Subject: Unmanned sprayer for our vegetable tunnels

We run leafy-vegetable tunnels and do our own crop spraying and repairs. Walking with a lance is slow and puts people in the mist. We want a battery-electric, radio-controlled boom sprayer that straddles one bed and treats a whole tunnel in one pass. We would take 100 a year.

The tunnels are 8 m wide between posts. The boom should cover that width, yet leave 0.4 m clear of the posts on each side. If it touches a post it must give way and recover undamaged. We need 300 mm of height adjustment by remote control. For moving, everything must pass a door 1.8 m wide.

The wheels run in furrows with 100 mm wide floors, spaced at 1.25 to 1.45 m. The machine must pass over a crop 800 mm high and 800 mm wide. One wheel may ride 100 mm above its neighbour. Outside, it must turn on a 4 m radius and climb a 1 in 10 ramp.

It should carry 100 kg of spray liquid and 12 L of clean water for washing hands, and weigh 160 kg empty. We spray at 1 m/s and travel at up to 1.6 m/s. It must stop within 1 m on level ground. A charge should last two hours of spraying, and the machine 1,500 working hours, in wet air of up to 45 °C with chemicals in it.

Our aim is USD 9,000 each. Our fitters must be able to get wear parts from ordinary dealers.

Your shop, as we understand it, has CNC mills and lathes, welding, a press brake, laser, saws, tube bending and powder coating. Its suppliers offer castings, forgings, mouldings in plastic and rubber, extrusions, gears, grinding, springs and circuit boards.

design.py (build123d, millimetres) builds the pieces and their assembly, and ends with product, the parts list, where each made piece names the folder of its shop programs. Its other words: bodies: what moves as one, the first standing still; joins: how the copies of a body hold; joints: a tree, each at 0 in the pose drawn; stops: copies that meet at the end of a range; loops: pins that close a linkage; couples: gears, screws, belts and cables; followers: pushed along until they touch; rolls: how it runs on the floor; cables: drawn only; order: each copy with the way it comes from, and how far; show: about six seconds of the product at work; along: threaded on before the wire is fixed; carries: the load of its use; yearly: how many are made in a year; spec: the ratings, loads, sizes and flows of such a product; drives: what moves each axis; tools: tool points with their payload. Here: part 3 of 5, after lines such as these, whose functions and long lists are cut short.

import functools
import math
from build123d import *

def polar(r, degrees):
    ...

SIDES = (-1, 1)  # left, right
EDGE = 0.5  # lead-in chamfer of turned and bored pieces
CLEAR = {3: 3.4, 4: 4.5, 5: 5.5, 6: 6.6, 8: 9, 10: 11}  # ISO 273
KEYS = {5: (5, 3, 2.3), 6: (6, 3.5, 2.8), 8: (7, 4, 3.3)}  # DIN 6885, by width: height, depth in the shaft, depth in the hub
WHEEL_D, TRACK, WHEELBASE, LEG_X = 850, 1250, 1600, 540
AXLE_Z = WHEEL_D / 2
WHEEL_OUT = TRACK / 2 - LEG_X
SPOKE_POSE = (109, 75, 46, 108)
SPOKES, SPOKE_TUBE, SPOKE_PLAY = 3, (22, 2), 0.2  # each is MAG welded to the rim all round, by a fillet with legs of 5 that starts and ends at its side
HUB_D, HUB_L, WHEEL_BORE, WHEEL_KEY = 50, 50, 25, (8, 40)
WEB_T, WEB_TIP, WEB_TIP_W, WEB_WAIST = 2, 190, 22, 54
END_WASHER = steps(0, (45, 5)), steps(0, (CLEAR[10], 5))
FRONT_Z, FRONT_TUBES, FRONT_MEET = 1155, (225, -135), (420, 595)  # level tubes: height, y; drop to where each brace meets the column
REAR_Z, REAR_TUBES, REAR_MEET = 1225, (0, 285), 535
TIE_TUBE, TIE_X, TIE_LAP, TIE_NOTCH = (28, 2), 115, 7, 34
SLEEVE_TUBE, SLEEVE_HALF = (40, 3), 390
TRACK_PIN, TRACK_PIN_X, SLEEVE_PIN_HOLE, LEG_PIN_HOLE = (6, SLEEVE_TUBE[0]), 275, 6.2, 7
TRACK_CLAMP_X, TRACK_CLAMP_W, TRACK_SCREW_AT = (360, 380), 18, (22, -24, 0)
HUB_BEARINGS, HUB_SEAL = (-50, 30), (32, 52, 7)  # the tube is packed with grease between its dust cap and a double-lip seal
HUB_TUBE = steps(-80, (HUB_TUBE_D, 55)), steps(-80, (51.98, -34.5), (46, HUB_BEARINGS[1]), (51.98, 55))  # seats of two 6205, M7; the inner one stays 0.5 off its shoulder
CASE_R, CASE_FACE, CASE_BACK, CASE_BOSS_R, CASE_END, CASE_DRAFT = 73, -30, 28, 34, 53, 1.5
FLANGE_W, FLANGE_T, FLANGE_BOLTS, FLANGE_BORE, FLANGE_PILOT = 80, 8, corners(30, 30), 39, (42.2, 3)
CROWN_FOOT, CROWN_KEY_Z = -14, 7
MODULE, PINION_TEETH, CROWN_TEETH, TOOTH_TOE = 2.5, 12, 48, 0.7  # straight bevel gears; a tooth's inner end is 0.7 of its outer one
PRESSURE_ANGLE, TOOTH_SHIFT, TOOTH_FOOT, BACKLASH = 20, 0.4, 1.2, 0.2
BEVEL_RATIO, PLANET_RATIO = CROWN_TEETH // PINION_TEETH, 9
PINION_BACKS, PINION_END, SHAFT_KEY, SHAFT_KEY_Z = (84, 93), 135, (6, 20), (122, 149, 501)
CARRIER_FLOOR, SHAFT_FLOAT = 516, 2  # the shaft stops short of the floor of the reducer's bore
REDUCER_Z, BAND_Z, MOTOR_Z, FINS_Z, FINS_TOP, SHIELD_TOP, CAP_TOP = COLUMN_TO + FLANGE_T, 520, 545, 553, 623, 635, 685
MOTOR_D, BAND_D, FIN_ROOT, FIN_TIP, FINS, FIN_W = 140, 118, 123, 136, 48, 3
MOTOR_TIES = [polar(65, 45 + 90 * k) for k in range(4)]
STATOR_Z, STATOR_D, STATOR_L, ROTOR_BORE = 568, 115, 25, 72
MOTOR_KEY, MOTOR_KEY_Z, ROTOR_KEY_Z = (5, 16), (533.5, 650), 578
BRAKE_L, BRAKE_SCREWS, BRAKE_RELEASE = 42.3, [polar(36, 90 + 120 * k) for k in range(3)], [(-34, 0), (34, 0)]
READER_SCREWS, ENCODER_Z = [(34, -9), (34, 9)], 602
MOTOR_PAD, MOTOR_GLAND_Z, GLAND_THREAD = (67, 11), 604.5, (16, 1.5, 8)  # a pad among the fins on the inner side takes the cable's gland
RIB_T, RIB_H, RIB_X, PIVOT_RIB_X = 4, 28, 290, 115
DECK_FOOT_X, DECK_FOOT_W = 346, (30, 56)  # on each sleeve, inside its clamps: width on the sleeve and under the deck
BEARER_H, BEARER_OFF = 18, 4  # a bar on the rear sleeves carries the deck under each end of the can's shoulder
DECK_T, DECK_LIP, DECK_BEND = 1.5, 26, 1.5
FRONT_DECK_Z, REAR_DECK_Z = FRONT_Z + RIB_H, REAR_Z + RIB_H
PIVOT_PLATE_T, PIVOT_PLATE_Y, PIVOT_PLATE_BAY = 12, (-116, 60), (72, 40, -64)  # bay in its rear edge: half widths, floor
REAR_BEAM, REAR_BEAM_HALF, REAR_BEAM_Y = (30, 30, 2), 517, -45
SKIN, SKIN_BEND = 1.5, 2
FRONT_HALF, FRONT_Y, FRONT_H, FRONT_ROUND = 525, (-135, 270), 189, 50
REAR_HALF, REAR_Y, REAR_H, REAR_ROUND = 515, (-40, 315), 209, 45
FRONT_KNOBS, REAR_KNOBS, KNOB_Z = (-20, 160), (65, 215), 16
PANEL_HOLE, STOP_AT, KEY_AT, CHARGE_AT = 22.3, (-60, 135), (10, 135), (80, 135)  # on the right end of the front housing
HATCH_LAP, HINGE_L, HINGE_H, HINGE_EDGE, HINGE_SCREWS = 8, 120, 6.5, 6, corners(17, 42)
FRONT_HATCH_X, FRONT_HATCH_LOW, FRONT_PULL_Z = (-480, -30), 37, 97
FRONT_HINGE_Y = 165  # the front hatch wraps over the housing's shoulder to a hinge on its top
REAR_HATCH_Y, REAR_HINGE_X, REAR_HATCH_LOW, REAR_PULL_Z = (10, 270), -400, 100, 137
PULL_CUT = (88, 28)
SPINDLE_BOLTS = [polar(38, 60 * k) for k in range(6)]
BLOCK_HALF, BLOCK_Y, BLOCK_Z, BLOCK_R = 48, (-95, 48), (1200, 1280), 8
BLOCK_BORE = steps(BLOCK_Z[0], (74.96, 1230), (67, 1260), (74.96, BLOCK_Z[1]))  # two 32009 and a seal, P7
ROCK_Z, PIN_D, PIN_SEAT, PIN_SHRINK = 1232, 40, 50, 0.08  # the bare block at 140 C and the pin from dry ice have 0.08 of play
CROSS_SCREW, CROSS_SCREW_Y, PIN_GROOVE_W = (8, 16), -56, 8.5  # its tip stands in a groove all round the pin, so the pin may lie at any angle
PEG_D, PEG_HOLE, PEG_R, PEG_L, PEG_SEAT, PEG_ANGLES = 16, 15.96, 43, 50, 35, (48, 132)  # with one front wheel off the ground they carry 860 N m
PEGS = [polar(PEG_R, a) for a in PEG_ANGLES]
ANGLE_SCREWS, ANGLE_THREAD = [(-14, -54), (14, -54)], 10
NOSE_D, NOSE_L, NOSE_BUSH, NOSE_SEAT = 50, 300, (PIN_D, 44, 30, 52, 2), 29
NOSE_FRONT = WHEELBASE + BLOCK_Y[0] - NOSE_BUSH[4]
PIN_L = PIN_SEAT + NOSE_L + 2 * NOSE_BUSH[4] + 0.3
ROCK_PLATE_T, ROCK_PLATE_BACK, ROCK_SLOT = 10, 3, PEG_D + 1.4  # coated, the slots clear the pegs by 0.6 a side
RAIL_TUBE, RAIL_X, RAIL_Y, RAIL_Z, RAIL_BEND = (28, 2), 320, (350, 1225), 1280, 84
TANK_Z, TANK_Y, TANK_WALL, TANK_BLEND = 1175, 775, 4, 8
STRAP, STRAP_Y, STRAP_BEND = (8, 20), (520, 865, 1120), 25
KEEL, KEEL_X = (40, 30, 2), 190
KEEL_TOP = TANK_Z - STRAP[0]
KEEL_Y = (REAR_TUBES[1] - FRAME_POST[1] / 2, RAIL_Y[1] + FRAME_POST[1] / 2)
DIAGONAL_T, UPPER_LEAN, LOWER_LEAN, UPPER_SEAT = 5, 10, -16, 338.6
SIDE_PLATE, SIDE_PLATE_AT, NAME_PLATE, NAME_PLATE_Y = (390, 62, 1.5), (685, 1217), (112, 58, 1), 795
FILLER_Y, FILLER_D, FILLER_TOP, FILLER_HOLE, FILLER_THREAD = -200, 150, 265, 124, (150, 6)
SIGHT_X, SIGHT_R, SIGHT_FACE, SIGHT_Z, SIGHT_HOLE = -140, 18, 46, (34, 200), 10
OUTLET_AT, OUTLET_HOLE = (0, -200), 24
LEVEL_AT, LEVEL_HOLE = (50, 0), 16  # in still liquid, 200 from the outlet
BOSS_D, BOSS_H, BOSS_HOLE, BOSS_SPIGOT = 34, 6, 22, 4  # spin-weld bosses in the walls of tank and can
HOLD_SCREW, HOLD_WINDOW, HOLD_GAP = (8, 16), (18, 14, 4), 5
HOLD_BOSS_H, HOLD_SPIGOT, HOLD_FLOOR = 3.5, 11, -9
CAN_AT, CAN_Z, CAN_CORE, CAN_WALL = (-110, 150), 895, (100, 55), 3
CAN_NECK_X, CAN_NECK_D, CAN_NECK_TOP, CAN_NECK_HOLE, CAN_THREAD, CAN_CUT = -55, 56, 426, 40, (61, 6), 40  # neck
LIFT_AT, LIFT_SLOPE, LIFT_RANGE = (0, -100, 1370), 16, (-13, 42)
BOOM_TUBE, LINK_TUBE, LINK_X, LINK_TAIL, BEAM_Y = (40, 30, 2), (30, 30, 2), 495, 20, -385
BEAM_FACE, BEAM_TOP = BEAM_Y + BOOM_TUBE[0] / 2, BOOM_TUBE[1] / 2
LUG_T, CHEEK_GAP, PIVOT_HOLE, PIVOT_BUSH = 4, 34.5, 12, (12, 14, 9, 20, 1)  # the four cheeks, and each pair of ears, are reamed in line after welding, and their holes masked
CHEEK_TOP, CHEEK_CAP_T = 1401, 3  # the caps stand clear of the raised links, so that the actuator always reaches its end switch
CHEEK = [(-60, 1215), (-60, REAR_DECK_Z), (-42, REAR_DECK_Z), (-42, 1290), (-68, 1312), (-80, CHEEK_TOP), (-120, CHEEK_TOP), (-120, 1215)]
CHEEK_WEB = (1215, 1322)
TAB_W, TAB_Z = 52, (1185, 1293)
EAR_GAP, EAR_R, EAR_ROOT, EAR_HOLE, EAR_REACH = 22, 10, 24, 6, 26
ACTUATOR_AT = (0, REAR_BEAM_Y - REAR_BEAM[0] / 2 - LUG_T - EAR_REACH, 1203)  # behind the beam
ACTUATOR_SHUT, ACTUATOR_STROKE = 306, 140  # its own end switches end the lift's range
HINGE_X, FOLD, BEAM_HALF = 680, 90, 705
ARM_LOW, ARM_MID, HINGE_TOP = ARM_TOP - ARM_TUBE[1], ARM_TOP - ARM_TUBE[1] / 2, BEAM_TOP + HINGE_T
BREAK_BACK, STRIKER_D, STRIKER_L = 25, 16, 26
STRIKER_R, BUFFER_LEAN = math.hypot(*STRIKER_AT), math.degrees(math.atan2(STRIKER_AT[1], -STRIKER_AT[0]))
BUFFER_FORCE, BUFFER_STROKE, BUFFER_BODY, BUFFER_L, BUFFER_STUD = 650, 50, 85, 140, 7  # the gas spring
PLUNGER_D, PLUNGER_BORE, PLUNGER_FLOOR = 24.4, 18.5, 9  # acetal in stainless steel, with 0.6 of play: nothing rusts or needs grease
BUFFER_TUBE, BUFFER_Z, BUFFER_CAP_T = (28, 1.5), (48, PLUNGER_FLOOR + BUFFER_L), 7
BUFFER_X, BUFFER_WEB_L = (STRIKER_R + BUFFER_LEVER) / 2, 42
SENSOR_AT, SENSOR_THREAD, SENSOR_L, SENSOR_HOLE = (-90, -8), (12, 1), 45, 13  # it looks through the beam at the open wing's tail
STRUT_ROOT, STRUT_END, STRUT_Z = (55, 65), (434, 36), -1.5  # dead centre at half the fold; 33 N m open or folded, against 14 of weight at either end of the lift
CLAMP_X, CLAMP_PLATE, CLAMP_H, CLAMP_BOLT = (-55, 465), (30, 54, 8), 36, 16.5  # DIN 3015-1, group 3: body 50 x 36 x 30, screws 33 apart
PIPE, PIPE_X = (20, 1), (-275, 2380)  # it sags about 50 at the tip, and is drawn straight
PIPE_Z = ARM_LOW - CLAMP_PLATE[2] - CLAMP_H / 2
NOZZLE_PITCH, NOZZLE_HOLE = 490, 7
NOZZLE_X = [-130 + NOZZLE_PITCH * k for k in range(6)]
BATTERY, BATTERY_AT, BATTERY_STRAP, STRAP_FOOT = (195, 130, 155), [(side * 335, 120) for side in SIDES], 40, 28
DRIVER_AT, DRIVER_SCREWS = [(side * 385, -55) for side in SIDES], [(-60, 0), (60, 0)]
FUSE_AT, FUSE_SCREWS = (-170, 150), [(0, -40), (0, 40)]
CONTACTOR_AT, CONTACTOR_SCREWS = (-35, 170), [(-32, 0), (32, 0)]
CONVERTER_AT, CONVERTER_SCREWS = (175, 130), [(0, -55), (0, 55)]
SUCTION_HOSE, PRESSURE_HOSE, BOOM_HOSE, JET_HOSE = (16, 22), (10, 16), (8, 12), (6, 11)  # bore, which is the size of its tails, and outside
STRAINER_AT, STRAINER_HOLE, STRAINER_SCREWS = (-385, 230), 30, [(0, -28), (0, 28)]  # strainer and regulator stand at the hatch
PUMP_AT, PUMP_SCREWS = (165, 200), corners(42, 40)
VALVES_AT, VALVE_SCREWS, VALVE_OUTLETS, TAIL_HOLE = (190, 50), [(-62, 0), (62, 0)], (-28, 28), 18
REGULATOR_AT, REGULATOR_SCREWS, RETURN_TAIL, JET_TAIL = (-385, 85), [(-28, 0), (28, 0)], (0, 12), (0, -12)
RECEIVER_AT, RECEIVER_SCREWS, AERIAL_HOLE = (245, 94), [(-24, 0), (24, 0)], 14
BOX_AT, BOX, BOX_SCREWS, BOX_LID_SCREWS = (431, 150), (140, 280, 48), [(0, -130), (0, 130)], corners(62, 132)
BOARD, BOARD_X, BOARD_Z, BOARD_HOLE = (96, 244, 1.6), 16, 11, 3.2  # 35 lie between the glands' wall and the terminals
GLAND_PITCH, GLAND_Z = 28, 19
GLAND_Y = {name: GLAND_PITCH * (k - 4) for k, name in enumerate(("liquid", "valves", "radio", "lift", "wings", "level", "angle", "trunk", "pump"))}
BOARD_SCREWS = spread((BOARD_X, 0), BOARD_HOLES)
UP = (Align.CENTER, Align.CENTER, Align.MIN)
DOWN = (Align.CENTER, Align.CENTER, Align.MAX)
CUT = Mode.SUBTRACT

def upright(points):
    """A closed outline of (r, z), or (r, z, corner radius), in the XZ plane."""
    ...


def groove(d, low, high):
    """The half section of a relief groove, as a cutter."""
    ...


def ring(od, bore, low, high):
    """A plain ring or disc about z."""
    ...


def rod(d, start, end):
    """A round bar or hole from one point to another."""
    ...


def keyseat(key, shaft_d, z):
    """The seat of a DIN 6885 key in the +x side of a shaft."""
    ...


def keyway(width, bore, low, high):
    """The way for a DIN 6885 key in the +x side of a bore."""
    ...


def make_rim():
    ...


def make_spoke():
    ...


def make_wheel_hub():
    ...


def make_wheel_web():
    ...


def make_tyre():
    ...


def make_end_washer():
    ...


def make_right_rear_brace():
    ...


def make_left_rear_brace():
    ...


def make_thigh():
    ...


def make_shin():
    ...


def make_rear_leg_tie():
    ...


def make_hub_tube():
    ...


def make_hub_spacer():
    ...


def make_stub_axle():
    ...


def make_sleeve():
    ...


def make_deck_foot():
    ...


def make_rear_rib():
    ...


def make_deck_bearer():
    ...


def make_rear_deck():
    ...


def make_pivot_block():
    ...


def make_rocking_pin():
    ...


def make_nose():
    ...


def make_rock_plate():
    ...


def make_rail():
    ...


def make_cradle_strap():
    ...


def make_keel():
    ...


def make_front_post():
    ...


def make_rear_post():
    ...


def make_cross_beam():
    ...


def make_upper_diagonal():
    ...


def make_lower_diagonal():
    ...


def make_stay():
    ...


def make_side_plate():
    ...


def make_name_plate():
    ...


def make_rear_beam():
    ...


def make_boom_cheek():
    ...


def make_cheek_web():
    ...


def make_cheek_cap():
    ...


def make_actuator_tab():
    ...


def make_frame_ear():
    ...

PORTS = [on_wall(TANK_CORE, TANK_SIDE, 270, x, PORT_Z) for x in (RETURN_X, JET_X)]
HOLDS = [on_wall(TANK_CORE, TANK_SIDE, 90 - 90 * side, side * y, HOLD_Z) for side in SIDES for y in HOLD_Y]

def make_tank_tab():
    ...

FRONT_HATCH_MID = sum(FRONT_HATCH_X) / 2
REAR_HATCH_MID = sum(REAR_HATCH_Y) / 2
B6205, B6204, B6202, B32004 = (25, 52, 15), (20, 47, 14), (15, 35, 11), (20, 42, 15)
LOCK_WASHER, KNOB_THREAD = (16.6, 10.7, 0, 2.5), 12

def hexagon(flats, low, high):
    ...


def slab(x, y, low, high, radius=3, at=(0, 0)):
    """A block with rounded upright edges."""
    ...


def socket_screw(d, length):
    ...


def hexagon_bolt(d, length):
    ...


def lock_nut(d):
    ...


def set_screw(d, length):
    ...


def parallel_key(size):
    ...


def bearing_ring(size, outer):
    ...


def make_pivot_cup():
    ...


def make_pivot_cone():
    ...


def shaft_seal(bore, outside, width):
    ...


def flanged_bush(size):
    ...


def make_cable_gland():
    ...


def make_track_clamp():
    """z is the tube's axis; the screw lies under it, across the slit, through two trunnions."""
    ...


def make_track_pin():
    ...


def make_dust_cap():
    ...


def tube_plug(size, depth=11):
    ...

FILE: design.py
# ================================================================ Bought units of the wheel drives


def bevel_point(teeth, height, share=1):
    """(r, z) so far above a bevel gear's pitch cone, at a share of the way from the apex to the teeth's outer end."""
    mate = PINION_TEETH + CROWN_TEETH - teeth
    cone = math.atan2(teeth, mate)
    return share * (MODULE * teeth / 2 + height * math.cos(cone)), share * (MODULE * mate / 2 - height * math.sin(cone))


def bevel_tooth(teeth, shift):
    """At its outer end a tooth has the involute of the spur gear that lies in the back cone; it tapers to the apex."""
    r, z = bevel_point(teeth, 0)
    pitch_r, pressure = r * math.hypot(r, z) / z, math.radians(PRESSURE_ANGLE)
    base, root, tip = pitch_r * math.cos(pressure), pitch_r - MODULE * (TOOTH_FOOT - shift), pitch_r + MODULE * (1 + shift)
    involute = lambda angle: math.tan(angle) - angle
    half = (MODULE * (math.pi / 2 + 2 * shift * math.tan(pressure)) - BACKLASH / 2) / (2 * pitch_r) + involute(pressure)
    start = max(base, root)
    flank = [polar(radius, math.degrees(half - involute(math.acos(base / radius)))) for radius in (start + (tip - start) * (k / 5) ** 2 for k in range(6))]
    flank, foot = [(x - pitch_r, y) for x, y in flank], (root - pitch_r - 1, flank[0][1])
    with BuildPart() as tooth:
        for share in (TOOTH_TOE, 1):
            with BuildSketch(Plane((share * r, 0, share * z), x_dir=(z, 0, -r), z_dir=(r, 0, z))):
                with BuildLine():
                    for side in SIDES:
                        Spline(*[(share * x, side * share * y) for x, y in flank])
                    Line(*[(share * flank[-1][0], side * share * flank[-1][1]) for side in SIDES])
                    Polyline(*[(share * x, side * share * y) for (x, y), side in ((flank[0], -1), (foot, -1), (foot, 1), (flank[0], 1))])
                make_face()
        loft(ruled=True)
    return tooth.part


def root_cone(teeth, shift):
    """The line (r, z) under the teeth, which runs a little past both their ends."""
    return [bevel_point(teeth, MODULE * (shift - TOOTH_FOOT), share) for share in (TOOTH_TOE - 0.01, 1.01)]


def make_crown_wheel():
    toe, heel = root_cone(CROWN_TEETH, -TOOTH_SHIFT)
    with BuildPart() as wheel:
        revolve(upright([(13, CROWN_FOOT), (21, CROWN_FOOT), (22, 14), (toe[0] - 1, 14), toe, heel, (heel[0], 23), (57, 25), (16, 25), (16, CASE_BACK), (12.5, CASE_BACK), (12.5, CROWN_FOOT + EDGE)]), Axis.Z)
        with PolarLocations(0, CROWN_TEETH, 180 / CROWN_TEETH):
            add(bevel_tooth(CROWN_TEETH, -TOOTH_SHIFT))
        add(keyway(WHEEL_KEY[0], WHEEL_BORE, CROWN_FOOT, CASE_BACK), mode=CUT)
    return wheel.part


PINION_SHOULDER, CLIP_Z = PINION_BACKS[0] - B32004[2], PINION_BACKS[1] + B32004[2]


def make_bevel_pinion():
    toe, heel = root_cone(PINION_TEETH, TOOTH_SHIFT)
    with BuildPart() as pinion:  # cut on its shank
        revolve(upright([(0, toe[1]), toe, heel, (heel[0], PINION_SHOULDER), (10, PINION_SHOULDER), (10, PINION_END - 1), (9, PINION_END), (0, PINION_END)]), Axis.Z)
        with PolarLocations(0, PINION_TEETH):
            add(bevel_tooth(PINION_TEETH, TOOTH_SHIFT))
        revolve(groove(19, CLIP_Z, CLIP_Z + 1.3), Axis.Z, mode=CUT)
        add(keyseat(SHAFT_KEY, 20, SHAFT_KEY_Z[0]), mode=CUT)
    return pinion.part


def make_reducer_case():
    with BuildPart() as case:
        add([ring(FLANGE_PILOT[0] - 0.1, 0, REDUCER_Z - 2.8, REDUCER_Z), slab(FLANGE_W, FLANGE_W, REDUCER_Z, REDUCER_Z + 14, 8)])
        revolve(upright([(0, REDUCER_Z + 10), (34, REDUCER_Z + 10), (BAND_D / 2, BAND_Z - 7), (BAND_D / 2, BAND_Z), (0, BAND_Z)]), Axis.Z)
        with Locations((0, 0, BAND_Z)), PolarLocations(58, 4, 45):
            Box(24, 12, 17, align=DOWN)
        add([ring(34.2, 0, REDUCER_Z - 3, BAND_Z), ring(100, 0, BAND_Z - 5, BAND_Z)], mode=CUT)
        add([rod(5, (x, y, BAND_Z), (x, y, BAND_Z - 17)) for x, y in MOTOR_TIES], mode=CUT)
        add([rod(8, (x, y, REDUCER_Z), (x, y, REDUCER_Z + 14)) for x, y in FLANGE_BOLTS], mode=CUT)
    return case.part


def make_reducer_ring():
    return ring(BAND_D, 104, BAND_Z, MOTOR_Z)


SUN_Z = (522.4, 542.6)  # between the reducer's own thrust faces


def make_reducer_carrier():
    end = CARRIER_FLOOR
    with BuildPart() as carrier:
        add([ring(34, 20, REDUCER_Z, end), ring(48, 20, BAND_Z - 5, end), ring(98, 0, end, end + 6)])
        with Locations((0, 0, end + 6)), PolarLocations(38, 3):
            Cylinder(13.5, SUN_Z[1] - end - 6, align=UP)  # planets
        add(keyway(SHAFT_KEY[0], 20, REDUCER_Z, end), mode=CUT)
    return carrier.part

def make_reducer_sun():
    with BuildPart() as sun:
        add(ring(48, 14, *SUN_Z))
        add(keyway(MOTOR_KEY[0], 14, *SUN_Z), mode=CUT)
    return sun.part


def make_stator():
    with BuildPart() as stator:
        add(ring(STATOR_D, 87, 0, STATOR_L))
        with PolarLocations(43.5, 24):
            Box(2.4, 1.2, STATOR_L, align=UP, mode=CUT)  # slot mouths
    return stator.part


def make_windings():
    with BuildPart() as windings:
        add([ring(109.4, 89.6, -6.5, 0), ring(109.4, 89.6, STATOR_L, STATOR_L + 6.5)])
    return windings.part


def make_rotor():
    with BuildPart() as rotor:
        add(ring(85.8, ROTOR_BORE, -2, STATOR_L + 2))
        with Locations((0, 0, -2)), PolarLocations(42.9, 28):
            Box(7, 0.5, STATOR_L + 4, align=UP, mode=CUT)  # between the magnets
    return rotor.part


def make_brake():
    with BuildPart() as brake:
        add([ring(87, 25, 0, 6), ring(86, 25, 12, 17.2), ring(87, 25, 17.2, BRAKE_L)])  # flange, armature, coil
        add([rod(8, (x, y, 0), (x, y, 18)) for x, y in BRAKE_SCREWS])
        add([Pos(at) * hexagon(8, BRAKE_L, BRAKE_L + 4) for at in BRAKE_RELEASE])  # with the cap off, these two screws draw the armature back, and a dead machine can be pushed
        add([rod(4.3, (x, y, 0), (x, y, BRAKE_L)) for x, y in BRAKE_SCREWS], mode=CUT)
    return brake.part


def make_brake_disc():
    with BuildPart() as disc:
        add([ring(62, 14, 6.3, 11.7), ring(23, 14, 6.3, 24)])
        add(keyway(MOTOR_KEY[0], 14, 6, 24), mode=CUT)
    return disc.part


def reader(x, y, high, at, screws, size):
    with BuildPart() as head:
        add(slab(x, y, 0, high, 2, at))
        add([rod(CLEAR[size], (u, v, 0), (u, v, high)) for u, v in screws], mode=CUT)
    return head.part


def make_encoder_reader():
    return reader(16, 28, FINS_TOP - 3 - ENCODER_Z, (34, 0), READER_SCREWS, 3)


ANGLE_READER_H = 23


def make_angle_reader():
    return reader(40, 25, ANGLE_READER_H, (0, -48.5), ANGLE_SCREWS, 4)


# ================================================================ Bought electrics

FOOT_T = 8  # the foot of a unit on a deck, tapped M5 from below; plastic feet have brass inserts


def foot(x, y, screws):
    with BuildPart() as plate:
        add(slab(x, y, 0, FOOT_T, 4))
        add([rod(5, (u, v, 0), (u, v, FOOT_T)) for u, v in screws], mode=CUT)
    return plate.part


def studs(d, low, high, places):
    return [rod(d, (x, y, low), (x, y, high)) for x, y in places]


MINUS, PLUS, POLE_CAP = (-75, -45), (75, -45), 24  # both packs stand the same way round


def make_battery():
    with BuildPart() as pack:
        add(slab(*BATTERY[:2], 0, BATTERY[2], 8))
        fillet(pack.edges().group_by(Axis.Z)[-1], 3)
        add(studs(POLE_CAP, BATTERY[2], BATTERY[2] + 18, [MINUS, PLUS]))  # a sealed cap covers each pole and its lugs
        fillet(pack.edges().group_by(Axis.Z)[-1], 4)
    return pack.part


def make_motor_driver():
    with BuildPart() as driver:
        add([foot(134, 70, DRIVER_SCREWS), slab(104, 70, FOOT_T, 42), slab(90, 16, 42, 52, 3, (0, 22))])  # sealed sockets on top
        with Locations((0, -14, 42)), GridLocations(10, 0, 9, 1):
            Box(3, 38, 8, align=UP)
    return driver.part


def make_fuse_holder():
    with BuildPart() as holder:  # the strip fuse and the two blade fuses lie under gasketed covers
        add([foot(74, 96, FUSE_SCREWS), slab(32, 68, FOOT_T, 48, 5), slab(22, 56, FOOT_T, 38, 4, (-24, 0))])
        fillet(holder.edges().group_by(Axis.Z)[-1], 3)
    return holder.part


def make_contactor():
    with BuildPart() as contactor:  # its two studs lie under a sealed cover
        add([foot(78, 54, CONTACTOR_SCREWS), ring(52, 0, FOOT_T, 56), slab(56, 36, 56, 82, 6), slab(16, 10, 16, 32, 1, (0, 28))])
        fillet(contactor.edges().group_by(Axis.Z)[-1], 3)
    return contactor.part


def make_converter():
    with BuildPart() as converter:
        add([foot(64, 124, CONVERTER_SCREWS), slab(64, 94, FOOT_T, 36), slab(14, 70, 36, 46, 3, (-22, 0))])  # sealed sockets on top
        with Locations((10, 0, 36)), GridLocations(9, 0, 5, 1):
            Box(3, 88, 7, align=UP)
    return converter.part


def make_stop_button():
    with BuildPart() as button:
        revolve(upright([(0, -13), (11, -13), (11, 0), (14.75, 0), (14.75, 11), (10, 11), (10, 20), (20, 24), (20, 35, 5), (0, 39)]), Axis.Z)
    return button.part


def make_key_switch():
    with BuildPart() as switch:
        add([ring(22, 0, -13, 0), ring(30, 0, 0, 9), ring(19, 0, 9, 14), slab(2.5, 22, 14, 42, 1)])
    return switch.part


def make_contact_block():
    with BuildPart() as block:
        add([ring(29, 22, -15, -SKIN), slab(30, 40, -47, -15)])
    return block.part


def make_charge_socket():
    with BuildPart() as socket:  # with its cap on
        add([ring(22, 0, -13, 0), ring(18, 0, -30, -13), ring(30, 0, 0, 3), ring(25, 0, 3, 14)])
        fillet(socket.edges().group_by(Axis.Z)[-1], 2)
    return socket.part


def make_charge_nut():
    with BuildPart() as part:
        add(hexagon(27, -SKIN - 5, -SKIN))
        add(ring(22, 0, -SKIN - 5, -SKIN), mode=CUT)
    return part.part


def make_receiver():
    with BuildPart() as receiver:
        add([foot(62, 28, RECEIVER_SCREWS), slab(36, 28, FOOT_T, 26), ring(10, 0, -50, 0)])  # its aerial points down through the deck
    return receiver.part


BOX_WALL, BOX_LID = 3, 6


def make_wing_sensor():
    """z runs up from its face."""
    with BuildPart() as sensor:  # with its lock nut
        add([ring(SENSOR_THREAD[0], 0, 0, SENSOR_L), hexagon(17, HINGE_TOP + BEAM_TOP, HINGE_TOP + BEAM_TOP + 4)])
    return sensor.part


def make_controller_box():
    x, y, high = BOX
    glands = [Plane((-x / 2, v, GLAND_Z), x_dir=(0, 0, 1), z_dir=(-1, 0, 0)) for v in GLAND_Y.values()]
    with BuildPart() as box:
        add(slab(x, y, 0, high, 8))
        add(slab(x - 2 * BOX_WALL, y - 2 * BOX_WALL, BOX_WALL, high, 5), mode=CUT)
        add([*studs(12, 0, high, BOX_LID_SCREWS), *studs(7, 0, BOARD_Z, BOARD_SCREWS), *studs(10, 0, FOOT_T + 2, BOX_SCREWS)])
        with Locations(*glands):
            add([make_cable_gland(), hexagon(22, -BOX_WALL - 4, -BOX_WALL)])  # with their lock nuts
            Cylinder(5, 2 * GLAND_THREAD[2], mode=CUT)
        add([*studs(4, high - 14, high, BOX_LID_SCREWS), *studs(3, 2, BOARD_Z, BOARD_SCREWS), *studs(5, 0, FOOT_T, BOX_SCREWS)], mode=CUT)
    return box.part


def make_controller_lid():
    with BuildPart() as lid:
        add(slab(*BOX[:2], 0, BOX_LID, 8))
        fillet(lid.edges().group_by(Axis.Z)[-1], 1.5)
        add(studs(CLEAR[4], 0, BOX_LID, BOX_LID_SCREWS), mode=CUT)
    return lid.part


# ================================================================ Bought parts of the liquid circuit

PUMP_PORT, PUMP_TAIL, STRAINER_TAIL, TAIL_DROP = (55, 60), 67, 48, 24
MANIFOLD_Z, MANIFOLD_END, REGULATOR_Z, REGULATOR_TAIL = 30, -70, 50, 45
OUTLET_Z, SHUT_OFF_Y, SHUT_OFF_L, HALF_INCH = -36, -32, 70, (20.96, 1.814)  # thread G1/2
LEVEL_PORT, PORT_THREAD, ELBOW_Z, ELBOW_TAIL, ELBOW_REACH = (0, -18, -18), (16, 1.5), 16, 32, 22


def make_strainer():
    outlet = (0, 0, PUMP_PORT[1]), (STRAINER_TAIL, 0, PUMP_PORT[1])
    with BuildPart() as strainer:
        add([foot(56, 74, STRAINER_SCREWS), ring(44, 0, FOOT_T, 78), ring(56, 0, 78, 140), ring(SUCTION_HOSE[0], 0, -TAIL_DROP, 0), rod(SUCTION_HOSE[0], *outlet)])
        add([ring(12, 0, -TAIL_DROP, 80), ring(48, 0, 80, 136), rod(12, *outlet)], mode=CUT)
    return strainer.part


def make_pump():
    y, z = PUMP_PORT
    inlet, outlet = (((0, y, z), (side * PUMP_TAIL, y, z)) for side in SIDES)
    with BuildPart() as pump:
        add([foot(98, 96, PUMP_SCREWS), slab(50, 80, FOOT_T, 26), rod(84, (0, -78, z), (0, 26, z)), slab(86, 60, z - 43, z + 43, 8, (0, y)), rod(34, (0, y, z), (0, y + 48, z))])
        add([rod(SUCTION_HOSE[0], *inlet), rod(PRESSURE_HOSE[0], *outlet)])
        add([rod(12, *inlet), rod(8, *outlet)], mode=CUT)
    return pump.part


def make_section_valves():
    x, z, outlets = MANIFOLD_END, MANIFOLD_Z, [(x, 0) for x in VALVE_OUTLETS]
    with BuildPart() as valves:  # its far end is closed, so all that the flow meter counts is sprayed
        add([foot(140, 36, VALVE_SCREWS), slab(100, 30, FOOT_T, z + 16), rod(26, (x, 0, z), (56, 0, z))])
        add([*(slab(30, 34, z + 16, z + 62, 4, at) for at in outlets), *studs(BOOM_HOSE[0], -TAIL_DROP, 0, outlets)])  # coils and outlets
        add([rod(8, (x, 0, z), (40, 0, z)), rod(16, (x, 0, z), (x + 12, 0, z)), ring(10, 0, z, z + 16), *studs(6, -TAIL_DROP, z, outlets)], mode=CUT)
    return valves.part


def make_flow_meter():
    with BuildPart() as meter:
        add([ring(16, 0, -10, 0), hexagon(24, 0, 8), ring(32, 0, 8, 38), ring(PRESSURE_HOSE[0], 0, 38, 58)])
        add(ring(8, 0, -10, 58), mode=CUT)
    return meter.part


def make_pressure_sensor():
    with BuildPart() as sensor:
        add([ring(10, 0, -8, 0), hexagon(17, 0, 8), ring(17, 0, 8, 48)])
    return sensor.part


def make_regulator():
    """The pump feeds its rear tail. The boom and the jet are fed at the set pressure; the relief valve lets the rest go to the return."""
    z = REGULATOR_Z
    inlet, outlet = ((0, 0, z), (0, -REGULATOR_TAIL, z)), ((0, 0, z), (REGULATOR_TAIL, 0, z))
    with BuildPart() as regulator:
        add([foot(72, 48, REGULATOR_SCREWS), slab(40, 44, FOOT_T, z + 22, 6), ring(22, 0, z + 22, z + 40), hexagon(38, z + 40, z + 78)])
        add([rod(PRESSURE_HOSE[0], *inlet), rod(PRESSURE_HOSE[0], *outlet), *studs(PRESSURE_HOSE[0], -TAIL_DROP, 0, [RETURN_TAIL]), *studs(JET_HOSE[0], -TAIL_DROP, 0, [JET_TAIL])])
        add([rod(8, *inlet), rod(8, *outlet), rod(10, (0, 0, z), (-20, 0, z)), slab(12, 24, z - 6, z + 6, 3, (0, 6))], mode=CUT)
        add([*studs(8, -TAIL_DROP, z, [RETURN_TAIL]), *studs(4, -TAIL_DROP, z, [JET_TAIL])], mode=CUT)
    return regulator.part


def make_gauge():
    with BuildPart() as gauge:
        add([ring(10, 0, -8, 0), hexagon(14, 0, 12), ring(52, 0, 12, 38)])
        add(ring(47, 0, 36, 38), mode=CUT)
    return gauge.part


def make_tank_outlet():
    middle, mouth = (0, 0, OUTLET_Z), (0, SHUT_OFF_Y, OUTLET_Z)
    with BuildPart() as outlet:
        add([ring(OUTLET_HOLE, 0, 0, TANK_WALL), ring(60, 0, -8, 0), ring(36, 0, -54, -8), rod(30, middle, mouth)])
        add([ring(16, 0, -54, TANK_WALL), rod(13, middle, mouth), rod(HALF_INCH[0], (0, SHUT_OFF_Y + 14, OUTLET_Z), mouth)], mode=CUT)
    return outlet.part


def make_shut_off_valve():
    with BuildPart() as valve:  # it is shut before the strainer is opened
        add([ring(HALF_INCH[0], 0, -12, 0), hexagon(27, 0, 44), ring(SUCTION_HOSE[0], 0, 44, SHUT_OFF_L), rod(8, (0, 0, 22), (-22, 0, 22)), slab(5, 12, 2, 42, 2, (-23, 0))])
        add(ring(12, 0, -12, SHUT_OFF_L), mode=CUT)
    return valve.part


def make_level_port():
    _, y, z = LEVEL_PORT
    with BuildPart() as port:
        add([ring(LEVEL_HOLE, 0, 0, TANK_WALL), ring(32, 0, -5, 0), ring(20, 0, z - 10, -5), rod(17, (0, 0, z), LEVEL_PORT)])
        add([ring(8, 0, z - 4, TANK_WALL), rod(6, (0, 0, z), LEVEL_PORT), rod(10, (0, y + 10, z), LEVEL_PORT)], mode=CUT)
    return port.part


def wall_boss(bore, floor, high=BOSS_H, spigot=BOSS_SPIGOT):
    with BuildPart() as boss:
        add([ring(BOSS_D, 0, 0, high), ring(BOSS_HOLE, 0, -spigot, 0)])
        add(ring(bore, 0, floor, high), mode=CUT)
    return boss.part


def make_drain_valve():
    with BuildPart() as valve:
        add([ring(16, 0, 0, 9), hexagon(21, -30, 0), ring(12, 0, -42, -30), rod(6, (0, 0, -15), (-18, 0, -15)), slab(5, 26, -20, -10, 2, (-19, 0))])
        add(ring(8, 0, -42, 9), mode=CUT)
    return valve.part


def tank_elbow(hose, mouth):
    """It screws into a boss, and ends inside in a mouth of the given bore; z runs out of the tank."""
    tail = (0, 0, ELBOW_Z), (-ELBOW_TAIL, 0, ELBOW_Z)
    with BuildPart() as elbow:
        add([ring(12, 0, -ELBOW_REACH, 0), ring(PORT_THREAD[0], 0, -10, ELBOW_Z + 8), hexagon(19, 0, 6), rod(hose[0], *tail)])
        add([ring(8, 0, 3 - ELBOW_REACH, ELBOW_Z + 5), ring(mouth, 0, -ELBOW_REACH, 0), rod(hose[0] - 2, *tail)], mode=CUT)
    return elbow.part


def make_sight_tube():
    low, high = SIGHT_Z
    with BuildPart() as tube:
        add(rod(14, (0, 16, low - 8), (0, 16, high + 8)))
        add([part for z in SIGHT_Z for part in (rod(SIGHT_HOLE, (0, -TANK_WALL, z), (0, 0, z)), rod(13, (0, 0, z), (0, 16, z)))])
        add([rod(10, (0, 16, low - 5), (0, 16, high + 5)), *(rod(6, (0, -TANK_WALL, z), (0, 16, z)) for z in SIGHT_Z)], mode=CUT)
    return tube.part


BASKET_RIM, LID_TOP, LID_SKIRT, FILLER_RING, CAN_RING = 1.5, 7.5, 15, (-12, 0), (-15, -5)  # rings: from the mouth


def screw_cap(d, skirt, top, lift=0):
    with BuildPart() as cap:
        add(ring(d + 10, 0, -skirt, top))
        fillet(cap.edges().group_by(Axis.Z)[-1], 3)
        add(ring(d, 0, -skirt, lift), mode=CUT)
        with PolarLocations(d / 2 + 7, 12):
            Cylinder(4, 2 * skirt + 2, mode=CUT)  # grips
    return cap.part


def make_basket():
    with BuildPart() as basket:  # its wall is a mesh, and is drawn closed
        revolve(upright([(0, -110), (50, -110), (FILLER_HOLE / 2 - 0.2, 0), (68, 0), (68, BASKET_RIM), (60.3, BASKET_RIM), (48.6, -108.5), (0, -108.5)]), Axis.Z)
    return basket.part


def make_breather():
    with BuildPart() as breather:
        revolve(upright([(0, 0), (8, 0), (8, 16), (14, 16), (14, 38, 7), (0, 38)]), Axis.Z)
    return breather.part


def make_tap():
    with BuildPart() as tap:  # it stands shut; with it screwed out, the can lifts out through the deck
        add([ring(PORT_THREAD[0], 0, -10, 0), hexagon(22, 0, 5), ring(18, 0, 5, 40), rod(13, (0, 0, 30), (0, -26, 30)), rod(9, (0, 0, 20), (0, 18, 20)), rod(9, (0, 18, 8), (0, 18, 50))])
        add([ring(9, 0, -10, 15), rod(8, (0, 0, 30), (0, -26, 30))], mode=CUT)
    return tap.part


def make_inlet_valve():
    """On the pipe's inner end; z runs away from the pipe."""
    with BuildPart() as valve:
        add([hexagon(26, -20, 0), ring(21, 0, 0, 38), ring(BOOM_HOSE[0], 0, 38, 58), rod(6, (0, 0, 20), (0, -20, 20)), rod(8, (0, -22, 4), (0, -22, 36))])
        add([ring(PIPE[0], 0, -20, 0), ring(6, 0, 0, 58)], mode=CUT)
    return valve.part


NOZZLE_DROP, DRIP_STOP_Z, DRIP_STOP_Y, END_NOZZLE_AT, END_NOZZLE_LEAN = 54, -32, 28, (84, 0, 8), 25
# The nozzle's cap goes on with a quarter-turn bayonet and a gasket; it is drawn as a thread
CAP_THREAD, DRIP_THREAD = [(0, 0, -NOZZLE_DROP), (0, 0, -NOZZLE_DROP - 9)], [(0, DRIP_STOP_Y, DRIP_STOP_Z), (0, DRIP_STOP_Y + 8, DRIP_STOP_Z)]


def nozzle_stem():
    with BuildPart() as stem:
        add([ring(20, 0, -NOZZLE_DROP, -8), rod(24, (0, -6, DRIP_STOP_Z), (0, DRIP_STOP_Y, DRIP_STOP_Z)), rod(16, *CAP_THREAD), rod(16, *DRIP_THREAD)])
    return stem.part


def make_nozzle_body():
    with BuildPart() as body:
        add([rod(33, (-13, 0, 0), (13, 0, 0)), nozzle_stem(), slab(18, 16, -7, 7, 3, (0, -20))])  # the saddle's hinge, screw and seal are not drawn
        add([rod(PIPE[0], (-13, 0, 0), (13, 0, 0)), ring(NOZZLE_HOLE, 0, -NOZZLE_DROP - 9, 0)], mode=CUT)
    return body.part


END_NOZZLE = Pos(END_NOZZLE_AT) * Rot(0, -END_NOZZLE_LEAN, 0)


def make_end_nozzle():
    """On the pipe's tip; x runs away from the pipe."""
    knee = (END_NOZZLE * Pos(0, 0, -20)).position
    with BuildPart() as body:
        add([rod(30, (-22, 0, 0), (12, 0, 0)), rod(22, (12, 0, 0), (40, 0, 0)), rod(16, (36, 0, 0), knee), END_NOZZLE * nozzle_stem()])  # the socket's collet, clip and O-ring are not drawn
        add([rod(PIPE[0], (-22, 0, 0), (0, 0, 0)), rod(8, (0, 0, 0), (38, 0, 0)), rod(6, (36, 0, 0), knee), END_NOZZLE * ring(NOZZLE_HOLE, 0, -NOZZLE_DROP - 9, -14)], mode=CUT)
    return body.part


def make_nozzle_cap():
    with BuildPart() as cap:  # with its flat-fan tip and strainer
        add([ring(27, 0, -NOZZLE_DROP - 16, -NOZZLE_DROP), ring(12, 0, -NOZZLE_DROP - 23, -NOZZLE_DROP - 16), slab(38, 4, -NOZZLE_DROP - 14, -NOZZLE_DROP - 2, 1.5)])
        add([rod(16, *CAP_THREAD), ring(NOZZLE_HOLE, 0, -NOZZLE_DROP - 19, -NOZZLE_DROP), ring(1.2, 0, -NOZZLE_DROP - 23, -NOZZLE_DROP)], mode=CUT)
    return cap.part


def make_drip_stop():
    with BuildPart() as cap:
        add(rod(21, (0, DRIP_STOP_Y, DRIP_STOP_Z), (0, DRIP_STOP_Y + 13, DRIP_STOP_Z)))
        fillet(cap.edges().group_by(Axis.Y)[-1], 3)
        add(rod(16, *DRIP_THREAD), mode=CUT)
    return cap.part


def make_clamp_half():
    with BuildPart() as half:
        add(slab(CLAMP_PLATE[0], CLAMP_PLATE[1] - 4, 0.3, CLAMP_H / 2))
        add([rod(PIPE[0], (-20, 0, 0), (20, 0, 0)), *studs(CLEAR[6], 0, CLAMP_H, [(0, -CLAMP_BOLT), (0, CLAMP_BOLT)])], mode=CUT)
    return half.part


# ================================================================ Bought actuator, gas spring and fittings

ACTUATOR_GEAR, ACTUATOR_OFF, ACTUATOR_ROD = (14, 44), 38, 20
STRUT_L, STRUT_STROKE, STRUT_BODY, STRUT_NECK = 420, 80, 192, 20


def make_actuator_case():
    low, high = ACTUATOR_GEAR
    with BuildPart() as case:
        with BuildSketch(Plane.XY.offset(low)):
            with Locations((-ACTUATOR_OFF / 2, 0)):
                SlotCenterToCenter(ACTUATOR_OFF, 44)
        extrude(amount=high - low)
        add([slab(20, 20, 0, low, 1), rod(20, (0, -10, 0), (0, 10, 0)), ring(33, 0, high, ACTUATOR_SHUT - 31), ring(36, 0, ACTUATOR_SHUT - 31, ACTUATOR_SHUT - 17)])
        add([rod(34, (-ACTUATOR_OFF, 0, high), (-ACTUATOR_OFF, 0, high + 58)), rod(10, (-ACTUATOR_OFF, 0, 3), (-ACTUATOR_OFF, 0, low))])  # motor, gland
        add([rod(6.4, (0, -10, 0), (0, 10, 0)), ring(ACTUATOR_ROD + 0.3, 0, high, ACTUATOR_SHUT)], mode=CUT)
    return case.part


def make_actuator_rod():
    with BuildPart() as part:
        add(ring(ACTUATOR_ROD, 0, ACTUATOR_GEAR[1], ACTUATOR_SHUT + 10))
        chamfer(part.edges().group_by(Axis.Z)[-1], 2)
        add(rod(6.4, (0, -11, ACTUATOR_SHUT), (0, 11, ACTUATOR_SHUT)), mode=CUT)
    return part.part


def strut_eye(way):
    with BuildPart() as eye:
        add([ring(16, 0, -5, 5), slab(STRUT_NECK - 3, 12.8, -5, 5, 0.01, (way * (STRUT_NECK - 3) / 2, 0)), rod(14.4, (way * (STRUT_NECK - 3), 0, 0), (way * STRUT_NECK, 0, 0))])
        add(ring(8.1, 0, -5, 5), mode=CUT)
    return eye.part


def make_strut_tube():
    end = STRUT_NECK + STRUT_BODY
    with BuildPart() as tube:
        add([strut_eye(1), rod(18, (STRUT_NECK, 0, 0), (end, 0, 0))])
        add(rod(8.2, (STRUT_NECK + 6, 0, 0), (end, 0, 0)), mode=CUT)
    return tube.part


def make_strut_rod():
    with BuildPart() as part:
        add([Pos(STRUT_L, 0) * strut_eye(-1), rod(8, (STRUT_L + 1 - STRUT_NECK, 0, 0), (STRUT_NECK + 8 + STRUT_STROKE, 0, 0))])
    return part.part


BUFFER_GUIDE = PLUNGER_FLOOR + BUFFER_BODY - 20  # where the piston rests on the rod's guide


def make_buffer_tube():
    end = PLUNGER_FLOOR + BUFFER_BODY
    with BuildPart() as tube:
        add([ring(18, 0, PLUNGER_FLOOR, end), ring(6, 0, PLUNGER_FLOOR - BUFFER_STUD, PLUNGER_FLOOR)])
        add([ring(16, 0, BUFFER_GUIDE - BUFFER_STROKE - 8, BUFFER_GUIDE), ring(8.1, 0, BUFFER_GUIDE, end)], mode=CUT)
    return tube.part


def make_buffer_rod():
    end = BUFFER_Z[1]
    with BuildPart() as part:
        add([ring(15.9, 0, BUFFER_GUIDE - 8, BUFFER_GUIDE), ring(8, 0, BUFFER_GUIDE, end), ring(6, 0, end, end + BUFFER_STUD)])
    return part.part


def hinge_leaf(way, low):
    """y is the pin, z points out of the housing; the leaf is tapped from behind."""
    with BuildPart() as leaf:
        add(slab(27 - HINGE_EDGE, HINGE_L, low, 0, 1, (way * (27 + HINGE_EDGE) / 2, 0)))
        for a, b in [(-60, -30.2), (30.2, 60)] if way > 0 else [(-30, 30)]:
            add([rod(10, (0, a, 0), (0, b, 0)), slab(8, b - a, -4, 0, 0.1, (way * 4, (a + b) / 2))])
        add(rod(4 if way > 0 else 4.1, (0, -31, 0), (0, 31, 0)), mode=Mode.ADD if way > 0 else CUT)
        add(studs(4, low, 0, [p for p in HINGE_SCREWS if p[0] * way > 0]), mode=CUT)
    return leaf.part


def make_hatch_pull():
    x, y = PULL_CUT
    with BuildPart() as pull:
        add([slab(x + 10, y + 10, 0, 2, 4), slab(x, y, -14, 0, 2)])
        for side in SIDES:
            extrude(upright([(side * x / 2, -SKIN), (side * (x / 2 + 0.5), -SKIN), (side * x / 2, -6)]), 6, both=True)  # barbs
        add(slab(x - 3, y - 3, -12.5, 2, 2), mode=CUT)
    return pull.part


# ================================================================ Where the pieces stand; left before right, front before rear


def facing(at, z, x=None):
    """A place whose z points the given way."""
    return Location(Plane(at, x_dir=x, z_dir=z))


def key_place(key, shaft_d, z):
    return facing((shaft_d / 2 - KEYS[key[0]][1], 0, z), (1, 0, 0), (0, 0, 1))


def up(z):
    return Pos(0, 0, z)


def point(place, *at):
    return [round(v, 3) for v in (place * Pos(*at)).position] if at else point(place, 0, 0, 0)


def way(place, *along):
    return [round(v, 6) for v in (place * Pos(*along)).position - place.position]


FLIP, STAND, TURN = Rot(180, 0, 0), Rot(90, 0, 0), Rot(0, 0, 180)
ACROSS = facing((0, 0, 0), (1, 0, 0), (0, 1, 0))  # z across the machine, x forward, y up
HAND = {-1: TURN, 1: Location()}  # turns x outward
OUTWARD = {side: facing((0, 0, 0), (side, 0, 0), (0, 1, 0)) for side in SIDES}  # z outward, x forward

FRONT = Pos(0, WHEELBASE, 0)
COLUMNS = [FRONT * Pos(side * LEG_X, 0, AXLE_Z) * HAND[side] for side in SIDES]
SHINS = [Pos(side * LEG_X, 0, AXLE_Z) * HAND[side] for side in SIDES]
CASES, FREE_HUBS = [at * ACROSS for at in COLUMNS], [at * ACROSS for at in SHINS]
AXLE_TURNS = [side * (angle - 90) for side, angle in zip(SIDES * 2, SPOKE_POSE)]
AXLES = [at * Rot(0, 0, 90 + turn) for at, turn in zip(CASES + FREE_HUBS, AXLE_TURNS)]
PINIONS = [at * Rot(0, 0, -BEVEL_RATIO * turn % (360 / PINION_TEETH)) for at, turn in zip(COLUMNS, AXLE_TURNS)]  # in mesh
WHEELS = [at * up(WHEEL_OUT) for at in AXLES]
SPOKE_PLACES = [at * Rot(0, 0, 360 / SPOKES * k) for at in WHEELS for k in range(SPOKES)]
FRONT_HIPS, REAR_HIPS = [FRONT * Pos(side * LEG_X, 0, FRONT_Z) for side in SIDES], [Pos(side * LEG_X, 0, REAR_Z) for side in SIDES]
SLEEVES = [*((WHEELBASE + y, FRONT_Z) for y in FRONT_TUBES), *((y, REAR_Z) for y in REAR_TUBES)]
TRACK_CLAMPS = [Pos(side * x, y, z) * HAND[ahead] * ACROSS for (y, z), ahead in zip(SLEEVES, (1, -1, -1, 1)) for side in SIDES for x in TRACK_CLAMP_X]
TRACK_PINS = [facing((side * TRACK_PIN_X, y + way * SLEEVE_TUBE[0] / 2, z), (0, way, 0), (0, 0, 1)) for (y, z), way in zip(SLEEVES, (-1, 1, 1, -1)) for side in SIDES]
DECK_FEET = [Pos(side * DECK_FOOT_X - RIB_T / 2, y, z) * ACROSS for y, z in SLEEVES for side in SIDES]
UPPER_DIAGONALS, LOWER_DIAGONALS = ([up(ROCK_Z) * Rot(0, 90 - side * (90 + lean), 0) * up(-DIAGONAL_T / 2) for side in SIDES] for lean in (UPPER_LEAN, LOWER_LEAN))
AXLE_WASHER_T = 6

FRONT_DECK, REAR_DECK = FRONT * up(FRONT_DECK_Z), up(REAR_DECK_Z)
FRONT_FLOOR, REAR_FLOOR = FRONT_DECK * up(DECK_T), REAR_DECK * up(DECK_T)
KNOBS = [deck * facing((side * half, y, KNOB_Z), (side, 0, 0)) for deck, half, places in ((FRONT_DECK, FRONT_HALF, FRONT_KNOBS), (REAR_DECK, REAR_HALF, REAR_KNOBS)) for side in SIDES for y in places]
HATCH_HINGES = [FRONT_DECK * facing((FRONT_HATCH_MID, FRONT_HINGE_Y, FRONT_H + HINGE_H), (0, 0, 1), (0, -1, 0)), REAR_DECK * Pos(REAR_HINGE_X, REAR_HATCH_MID, REAR_H + HINGE_H)]
HATCH_PULLS = [FRONT_DECK * facing((FRONT_HATCH_MID, FRONT_Y[1] + SKIN, FRONT_PULL_Z), (0, 1, 0), (1, 0, 0)), REAR_DECK * facing((-REAR_HALF - SKIN, REAR_HATCH_MID, REAR_PULL_Z), (-1, 0, 0), (0, 1, 0))]
STOP_PLACE, KEY_PLACE, CHARGE_PLACE = (FRONT_DECK * Pos(FRONT_HALF, y, z) * ACROSS for y, z in (STOP_AT, KEY_AT, CHARGE_AT))
BOX_PLACE, VALVES, REGULATOR = (REAR_FLOOR * Pos(at) for at in (BOX_AT, VALVES_AT, REGULATOR_AT))
FLOW_METER = VALVES * facing((MANIFOLD_END, 0, MANIFOLD_Z), (-1, 0, 0))

NOSE_PLACE = Pos(0, NOSE_FRONT, ROCK_Z) * STAND
PIN_PLACE = FRONT * facing((0, BLOCK_Y[0] + PIN_SEAT, ROCK_Z), (0, -1, 0), (0, 0, 1))
SHAFT_ENDS = [*(at * up(HUB_L / 2) for at in WHEELS), PIN_PLACE * up(PIN_L)]
PINION_BEARINGS = [up(PINION_BACKS[0]) * FLIP, up(PINION_BACKS[1])]
PIVOT_BEARINGS = [FRONT * up(BLOCK_BORE[1][1]) * FLIP, FRONT * up(BLOCK_BORE[1][2])]
SPINDLE_SCREWS = [FRONT_DECK * Pos(x, y, -PIVOT_PLATE_T) * FLIP for x, y in SPINDLE_BOLTS]
TANK = Pos(0, TANK_Y, TANK_Z)
FILLER, OUTLET, LEVEL = TANK * Pos(0, FILLER_Y, FILLER_TOP - FILLER_RING[0]), TANK * Pos(OUTLET_AT), TANK * Pos(LEVEL_AT)
SHUT_OFF = OUTLET * facing((0, SHUT_OFF_Y, OUTLET_Z), (0, -1, 0), (0, 0, 1))
RETURN, JET = (TANK * at * up(BOSS_H) for at in PORTS)
TANK_TABS = [TANK * at * up(HOLD_BOSS_H + HOLD_GAP) for at in HOLDS]
LEVEL_SENSOR = LEVEL * facing(LEVEL_PORT, (0, -1, 0))
CAN = Pos(*CAN_AT, CAN_Z)
CAN_NECK = CAN * Pos(CAN_NECK_X, 0, CAN_NECK_TOP)
SIDE_PLATES = [Pos(side * (RAIL_X + STRAP[0] / 2), *SIDE_PLATE_AT) * HAND[side] * ACROSS for side in SIDES]

LIFT = Pos(LIFT_AT) * Rot(LIFT_SLOPE, 0, 0)
LIFT_PINS = [Pos(side * LINK_X, *LIFT_AT[1:]) * HAND[side] * ACROSS for side in SIDES]
CHEEK_OUT, EAR_OUT = CHEEK_GAP / 2 + LUG_T, EAR_GAP / 2 + LUG_T
ROD_EYE = LIFT * Pos(0, BEAM_FACE + EAR_REACH, 0)
ACTUATOR_WAY = ROD_EYE.position - Vector(ACTUATOR_AT)
ACTUATOR = facing(ACTUATOR_AT, ACTUATOR_WAY, (0, ACTUATOR_WAY.Z, -ACTUATOR_WAY.Y))
ACTUATOR_PINS = [Pos(ACTUATOR_AT) * ACROSS, ROD_EYE * ACROSS * TURN]


def on_wing(side, x, y=0, z=0):
    return LIFT * Pos(side * (HINGE_X + x), BEAM_Y + y, z)


STRUT_ROOTS, STRUT_ENDS = ([on_wing(side, *at, STRUT_Z) for side in SIDES] for at in (STRUT_ROOT, STRUT_END))
STRUT_AIMS = [Rot(0, 0, math.degrees(math.atan2(STRUT_END[1] - STRUT_ROOT[1], side * (STRUT_END[0] - STRUT_ROOT[0])))) for side in SIDES]
STRUT_EYES = [*(root * FLIP for root in STRUT_ROOTS), *STRUT_ENDS]
BUFFERS = [on_wing(side, 0) * Rot(0, 0, -side * BUFFER_LEAN) * facing((-side * BUFFER_X, STRIKER_D / 2, ARM_MID), (0, 1, 0), (0, 0, 1)) for side in SIDES]
WING_SENSORS = [on_wing(side, *SENSOR_AT, -BEAM_TOP) for side in SIDES]
CLAMPS = [on_wing(side, x, 0, PIPE_Z) for side in SIDES for x in CLAMP_X]
CLAMP_BOLTS = [at * Pos(0, y, -CLAMP_H / 2) * FLIP for at in CLAMPS for y in (-CLAMP_BOLT, CLAMP_BOLT)]
PIPE_TIPS = [on_wing(side, PIPE_X[1], 0, PIPE_Z) * HAND[side] for side in SIDES]
INLETS = [on_wing(side, PIPE_X[0], 0, PIPE_Z) * HAND[-side] * ACROSS for side in SIDES]

NOZZLES = [on_wing(side, x, 0, PIPE_Z) for side in SIDES for x in NOZZLE_X]
NOZZLE_STEMS = NOZZLES + [tip * END_NOZZLE for tip in PIPE_TIPS]


def at_each(places, piece):
    return [place * piece for place in places]


def on_each(frames, places, piece):
    return [frame * place * piece for frame in frames for place in places]


if __name__ == "__main__":
    assembly = Compound(children=[
        # ---- Frame
        *at_each([Pos(0, RAIL_Y[1], RAIL_Z), Pos(0, RAIL_Y[0], RAIL_Z) * TURN], make_rail()),  # Rail
        *at_each([Pos(0, y, TANK_Z - STRAP[0] / 2) for y in STRAP_Y], make_cradle_strap()),  # Cradle strap
        *at_each([Pos(side * KEEL_X, KEEL_Y[1], KEEL_TOP - KEEL[1] / 2) * STAND for side in SIDES], make_keel()),  # Keel
        *at_each([Pos(side * KEEL_X, RAIL_Y[1], KEEL_TOP) for side in SIDES], make_front_post()),  # Front post
        *at_each([Pos(side * KEEL_X, REAR_TUBES[1], KEEL_TOP) for side in SIDES], make_rear_post()),  # Rear post
        Pos(0, RAIL_Y[1], ROCK_Z) * ACROSS * make_cross_beam(),  # Cross beam-1
        NOSE_PLACE * make_nose(),  # Nose-1
        NOSE_PLACE * up(ROCK_PLATE_BACK) * make_rock_plate(),  # Rock plate-1
        *at_each(UPPER_DIAGONALS, make_upper_diagonal()),  # Upper diagonal
        *at_each(LOWER_DIAGONALS, make_lower_diagonal()),  # Lower diagonal
        *at_each([NOSE_PLACE * FLIP, NOSE_PLACE * up(NOSE_L)], flanged_bush(NOSE_BUSH)),  # Nose bush
        *at_each([Pos(side * RAIL_X, 0, REAR_Z) for side in SIDES], make_stay()),  # Stay
        *at_each(SIDE_PLATES, make_side_plate()),  # Side plate
        SIDE_PLATES[0] * Pos(SIDE_PLATE_AT[0] - NAME_PLATE_Y, 0, SIDE_PLATE[2]) * make_name_plate(),  # Name plate-1
        *at_each(TANK_TABS, make_tank_tab()),  # Tank tab
        *at_each([Pos(0, y, z) * ACROSS for y, z in SLEEVES], make_sleeve()),  # Sleeve
        *at_each(DECK_FEET, make_deck_foot()),  # Deck foot
        *at_each(TRACK_CLAMPS, make_track_clamp()),  # Track clamp
        *on_each(TRACK_CLAMPS, [Pos(TRACK_SCREW_AT) * ACROSS], socket_screw(6, 45)),  # Track screw
        *at_each(TRACK_PINS, make_track_pin()),  # Track pin
        *at_each([Pos(side * (RIB_X + RIB_T / 2) - RIB_T / 2, REAR_TUBES[0], REAR_Z) * ACROSS for side in SIDES], make_rear_rib()),  # Rear rib
        *at_each([Pos(CAN_AT[0] + side * (CAN_CORE[0] + CAN_CUT + BEARER_OFF) - RIB_T / 2, 0, REAR_Z) * ACROSS for side in SIDES], make_deck_bearer()),  # Deck bearer
        Pos(0, REAR_BEAM_Y, REAR_DECK_Z - REAR_BEAM[1] / 2) * ACROSS * make_rear_beam(),  # Rear beam-1
        *at_each([Pos(side * LINK_X + x, *LIFT_AT[1:]) * ACROSS for side in SIDES for x in (-CHEEK_OUT, CHEEK_GAP / 2)], make_boom_cheek()),  # Boom cheek
        *at_each([Pos(side * LINK_X, CHEEK[-1][0] + LUG_T, sum(CHEEK_WEB) / 2) * STAND for side in SIDES], make_cheek_web()),  # Cheek web
        *at_each([Pos(side * LINK_X, LIFT_AT[1], CHEEK_TOP) for side in SIDES], make_cheek_cap()),  # Cheek cap
        Pos(0, REAR_BEAM_Y - REAR_BEAM[0] / 2, sum(TAB_Z) / 2) * STAND * make_actuator_tab(),  # Actuator tab-1
        *on_each(ACTUATOR_PINS[:1], [up(-EAR_OUT), up(EAR_GAP / 2)], make_frame_ear()),  # Frame ear
        REAR_DECK * make_rear_deck(),  # Rear deck-1
        *at_each([Pos(side * REAR_BEAM_HALF, REAR_BEAM_Y, REAR_DECK_Z - REAR_BEAM[1] / 2) * HAND[side] * ACROSS for side in SIDES], tube_plug(REAR_BEAM)),  # Rear beam plug
        *at_each([Pos(side * KEEL_X, y, KEEL_TOP - KEEL[1] / 2) * Rot(turn, 0, 0) for side in SIDES for y, turn in zip(KEEL_Y, (90, -90))], tube_plug(KEEL)),  # Keel plug
        # ---- Rear legs
        *at_each([at * HAND[side] for at, side in zip(REAR_HIPS, SIDES)], make_thigh()),  # Thigh
        REAR_HIPS[0] * make_left_rear_brace(),  # Left rear brace-1
        REAR_HIPS[1] * make_right_rear_brace(),  # Right rear brace-1
        *at_each([Pos(side * (LEG_X - TIE_X), REAR_TUBES[1], REAR_Z) * STAND for side in SIDES], make_rear_leg_tie()),  # Rear leg tie
        *at_each(SHINS, make_shin()),  # Shin
        *at_each(FREE_HUBS, make_hub_tube()),  # Hub tube
        *on_each(FREE_HUBS, [up(z) for z in HUB_BEARINGS], bearing_ring(B6205, True)),  # Hub bearing outer
        *on_each(FREE_HUBS, [up(z) for z in HUB_BEARINGS], bearing_ring(B6205, False)),  # Hub bearing inner
        *at_each(FREE_HUBS, make_hub_spacer()),  # Hub spacer
        *on_each(FREE_HUBS, [up(HUB_TUBE[0][0][2] - 1) * FLIP], shaft_seal(*HUB_SEAL)),  # Hub seal
        *at_each(AXLES[2:], make_stub_axle()),  # Stub axle
        *on_each(FREE_HUBS, [up(HUB_BEARINGS[0]) * FLIP], ring(32, 16.1, 0, AXLE_WASHER_T)),  # Axle washer
        *on_each(FREE_HUBS, [up(HUB_BEARINGS[0] - AXLE_WASHER_T) * FLIP], lock_nut(16)),  # Axle nut
        *on_each(FREE_HUBS, [up(HUB_TUBE[0][0][1])], make_dust_cap()),  # Dust cap
        # ---- Wheels
        *at_each(WHEELS, make_rim()),  # Rim
        *at_each(SPOKE_PLACES, make_spoke()),  # Spoke
        *at_each(WHEELS, make_wheel_hub()),  # Wheel hub
        *on_each(WHEELS, [up(-SPOKE_TUBE[0] / 2 - WEB_T)], make_wheel_web()),  # Wheel web
        *at_each(WHEELS, make_tyre()),  # Tyre
        *on_each(AXLES, [key_place(WHEEL_KEY, WHEEL_BORE, WHEEL_OUT - 1)], parallel_key(WHEEL_KEY)),  # Wheel key
        *at_each(SHAFT_ENDS, make_end_washer()),  # End washer
        *on_each(SHAFT_ENDS, [up(END_WASHER[0][0][2])], ring(*LOCK_WASHER)),  # Lock washer
        *on_each(SHAFT_ENDS, [up(END_WASHER[0][0][2] + LOCK_WASHER[3])], hexagon_bolt(10, 25)),  # End bolt
        # ---- Pivot block
        FRONT * make_pivot_block(),  # Pivot block-1
        PIN_PLACE * make_rocking_pin(),  # Rocking pin-1
        FRONT * Pos(0, CROSS_SCREW_Y, BLOCK_Z[0]) * FLIP * set_screw(*CROSS_SCREW),  # Cross screw-1
        *at_each([FRONT * Pos(x, BLOCK_Y[0] + PEG_SEAT, ROCK_Z + z) * STAND for x, z in PEGS], ring(PEG_D, 0, 0, PEG_L)),  # Rocking peg
        *at_each(PIVOT_BEARINGS, make_pivot_cup()),  # Pivot cup
        *at_each(PIVOT_BEARINGS, make_pivot_cone()),  # Pivot cone
        FRONT * up(BLOCK_Z[0] + 0.5) * shaft_seal(55, 75, 8),  # Pivot seal-1
        FRONT * up(BLOCK_Z[1]) * make_angle_reader(),  # Angle reader-1
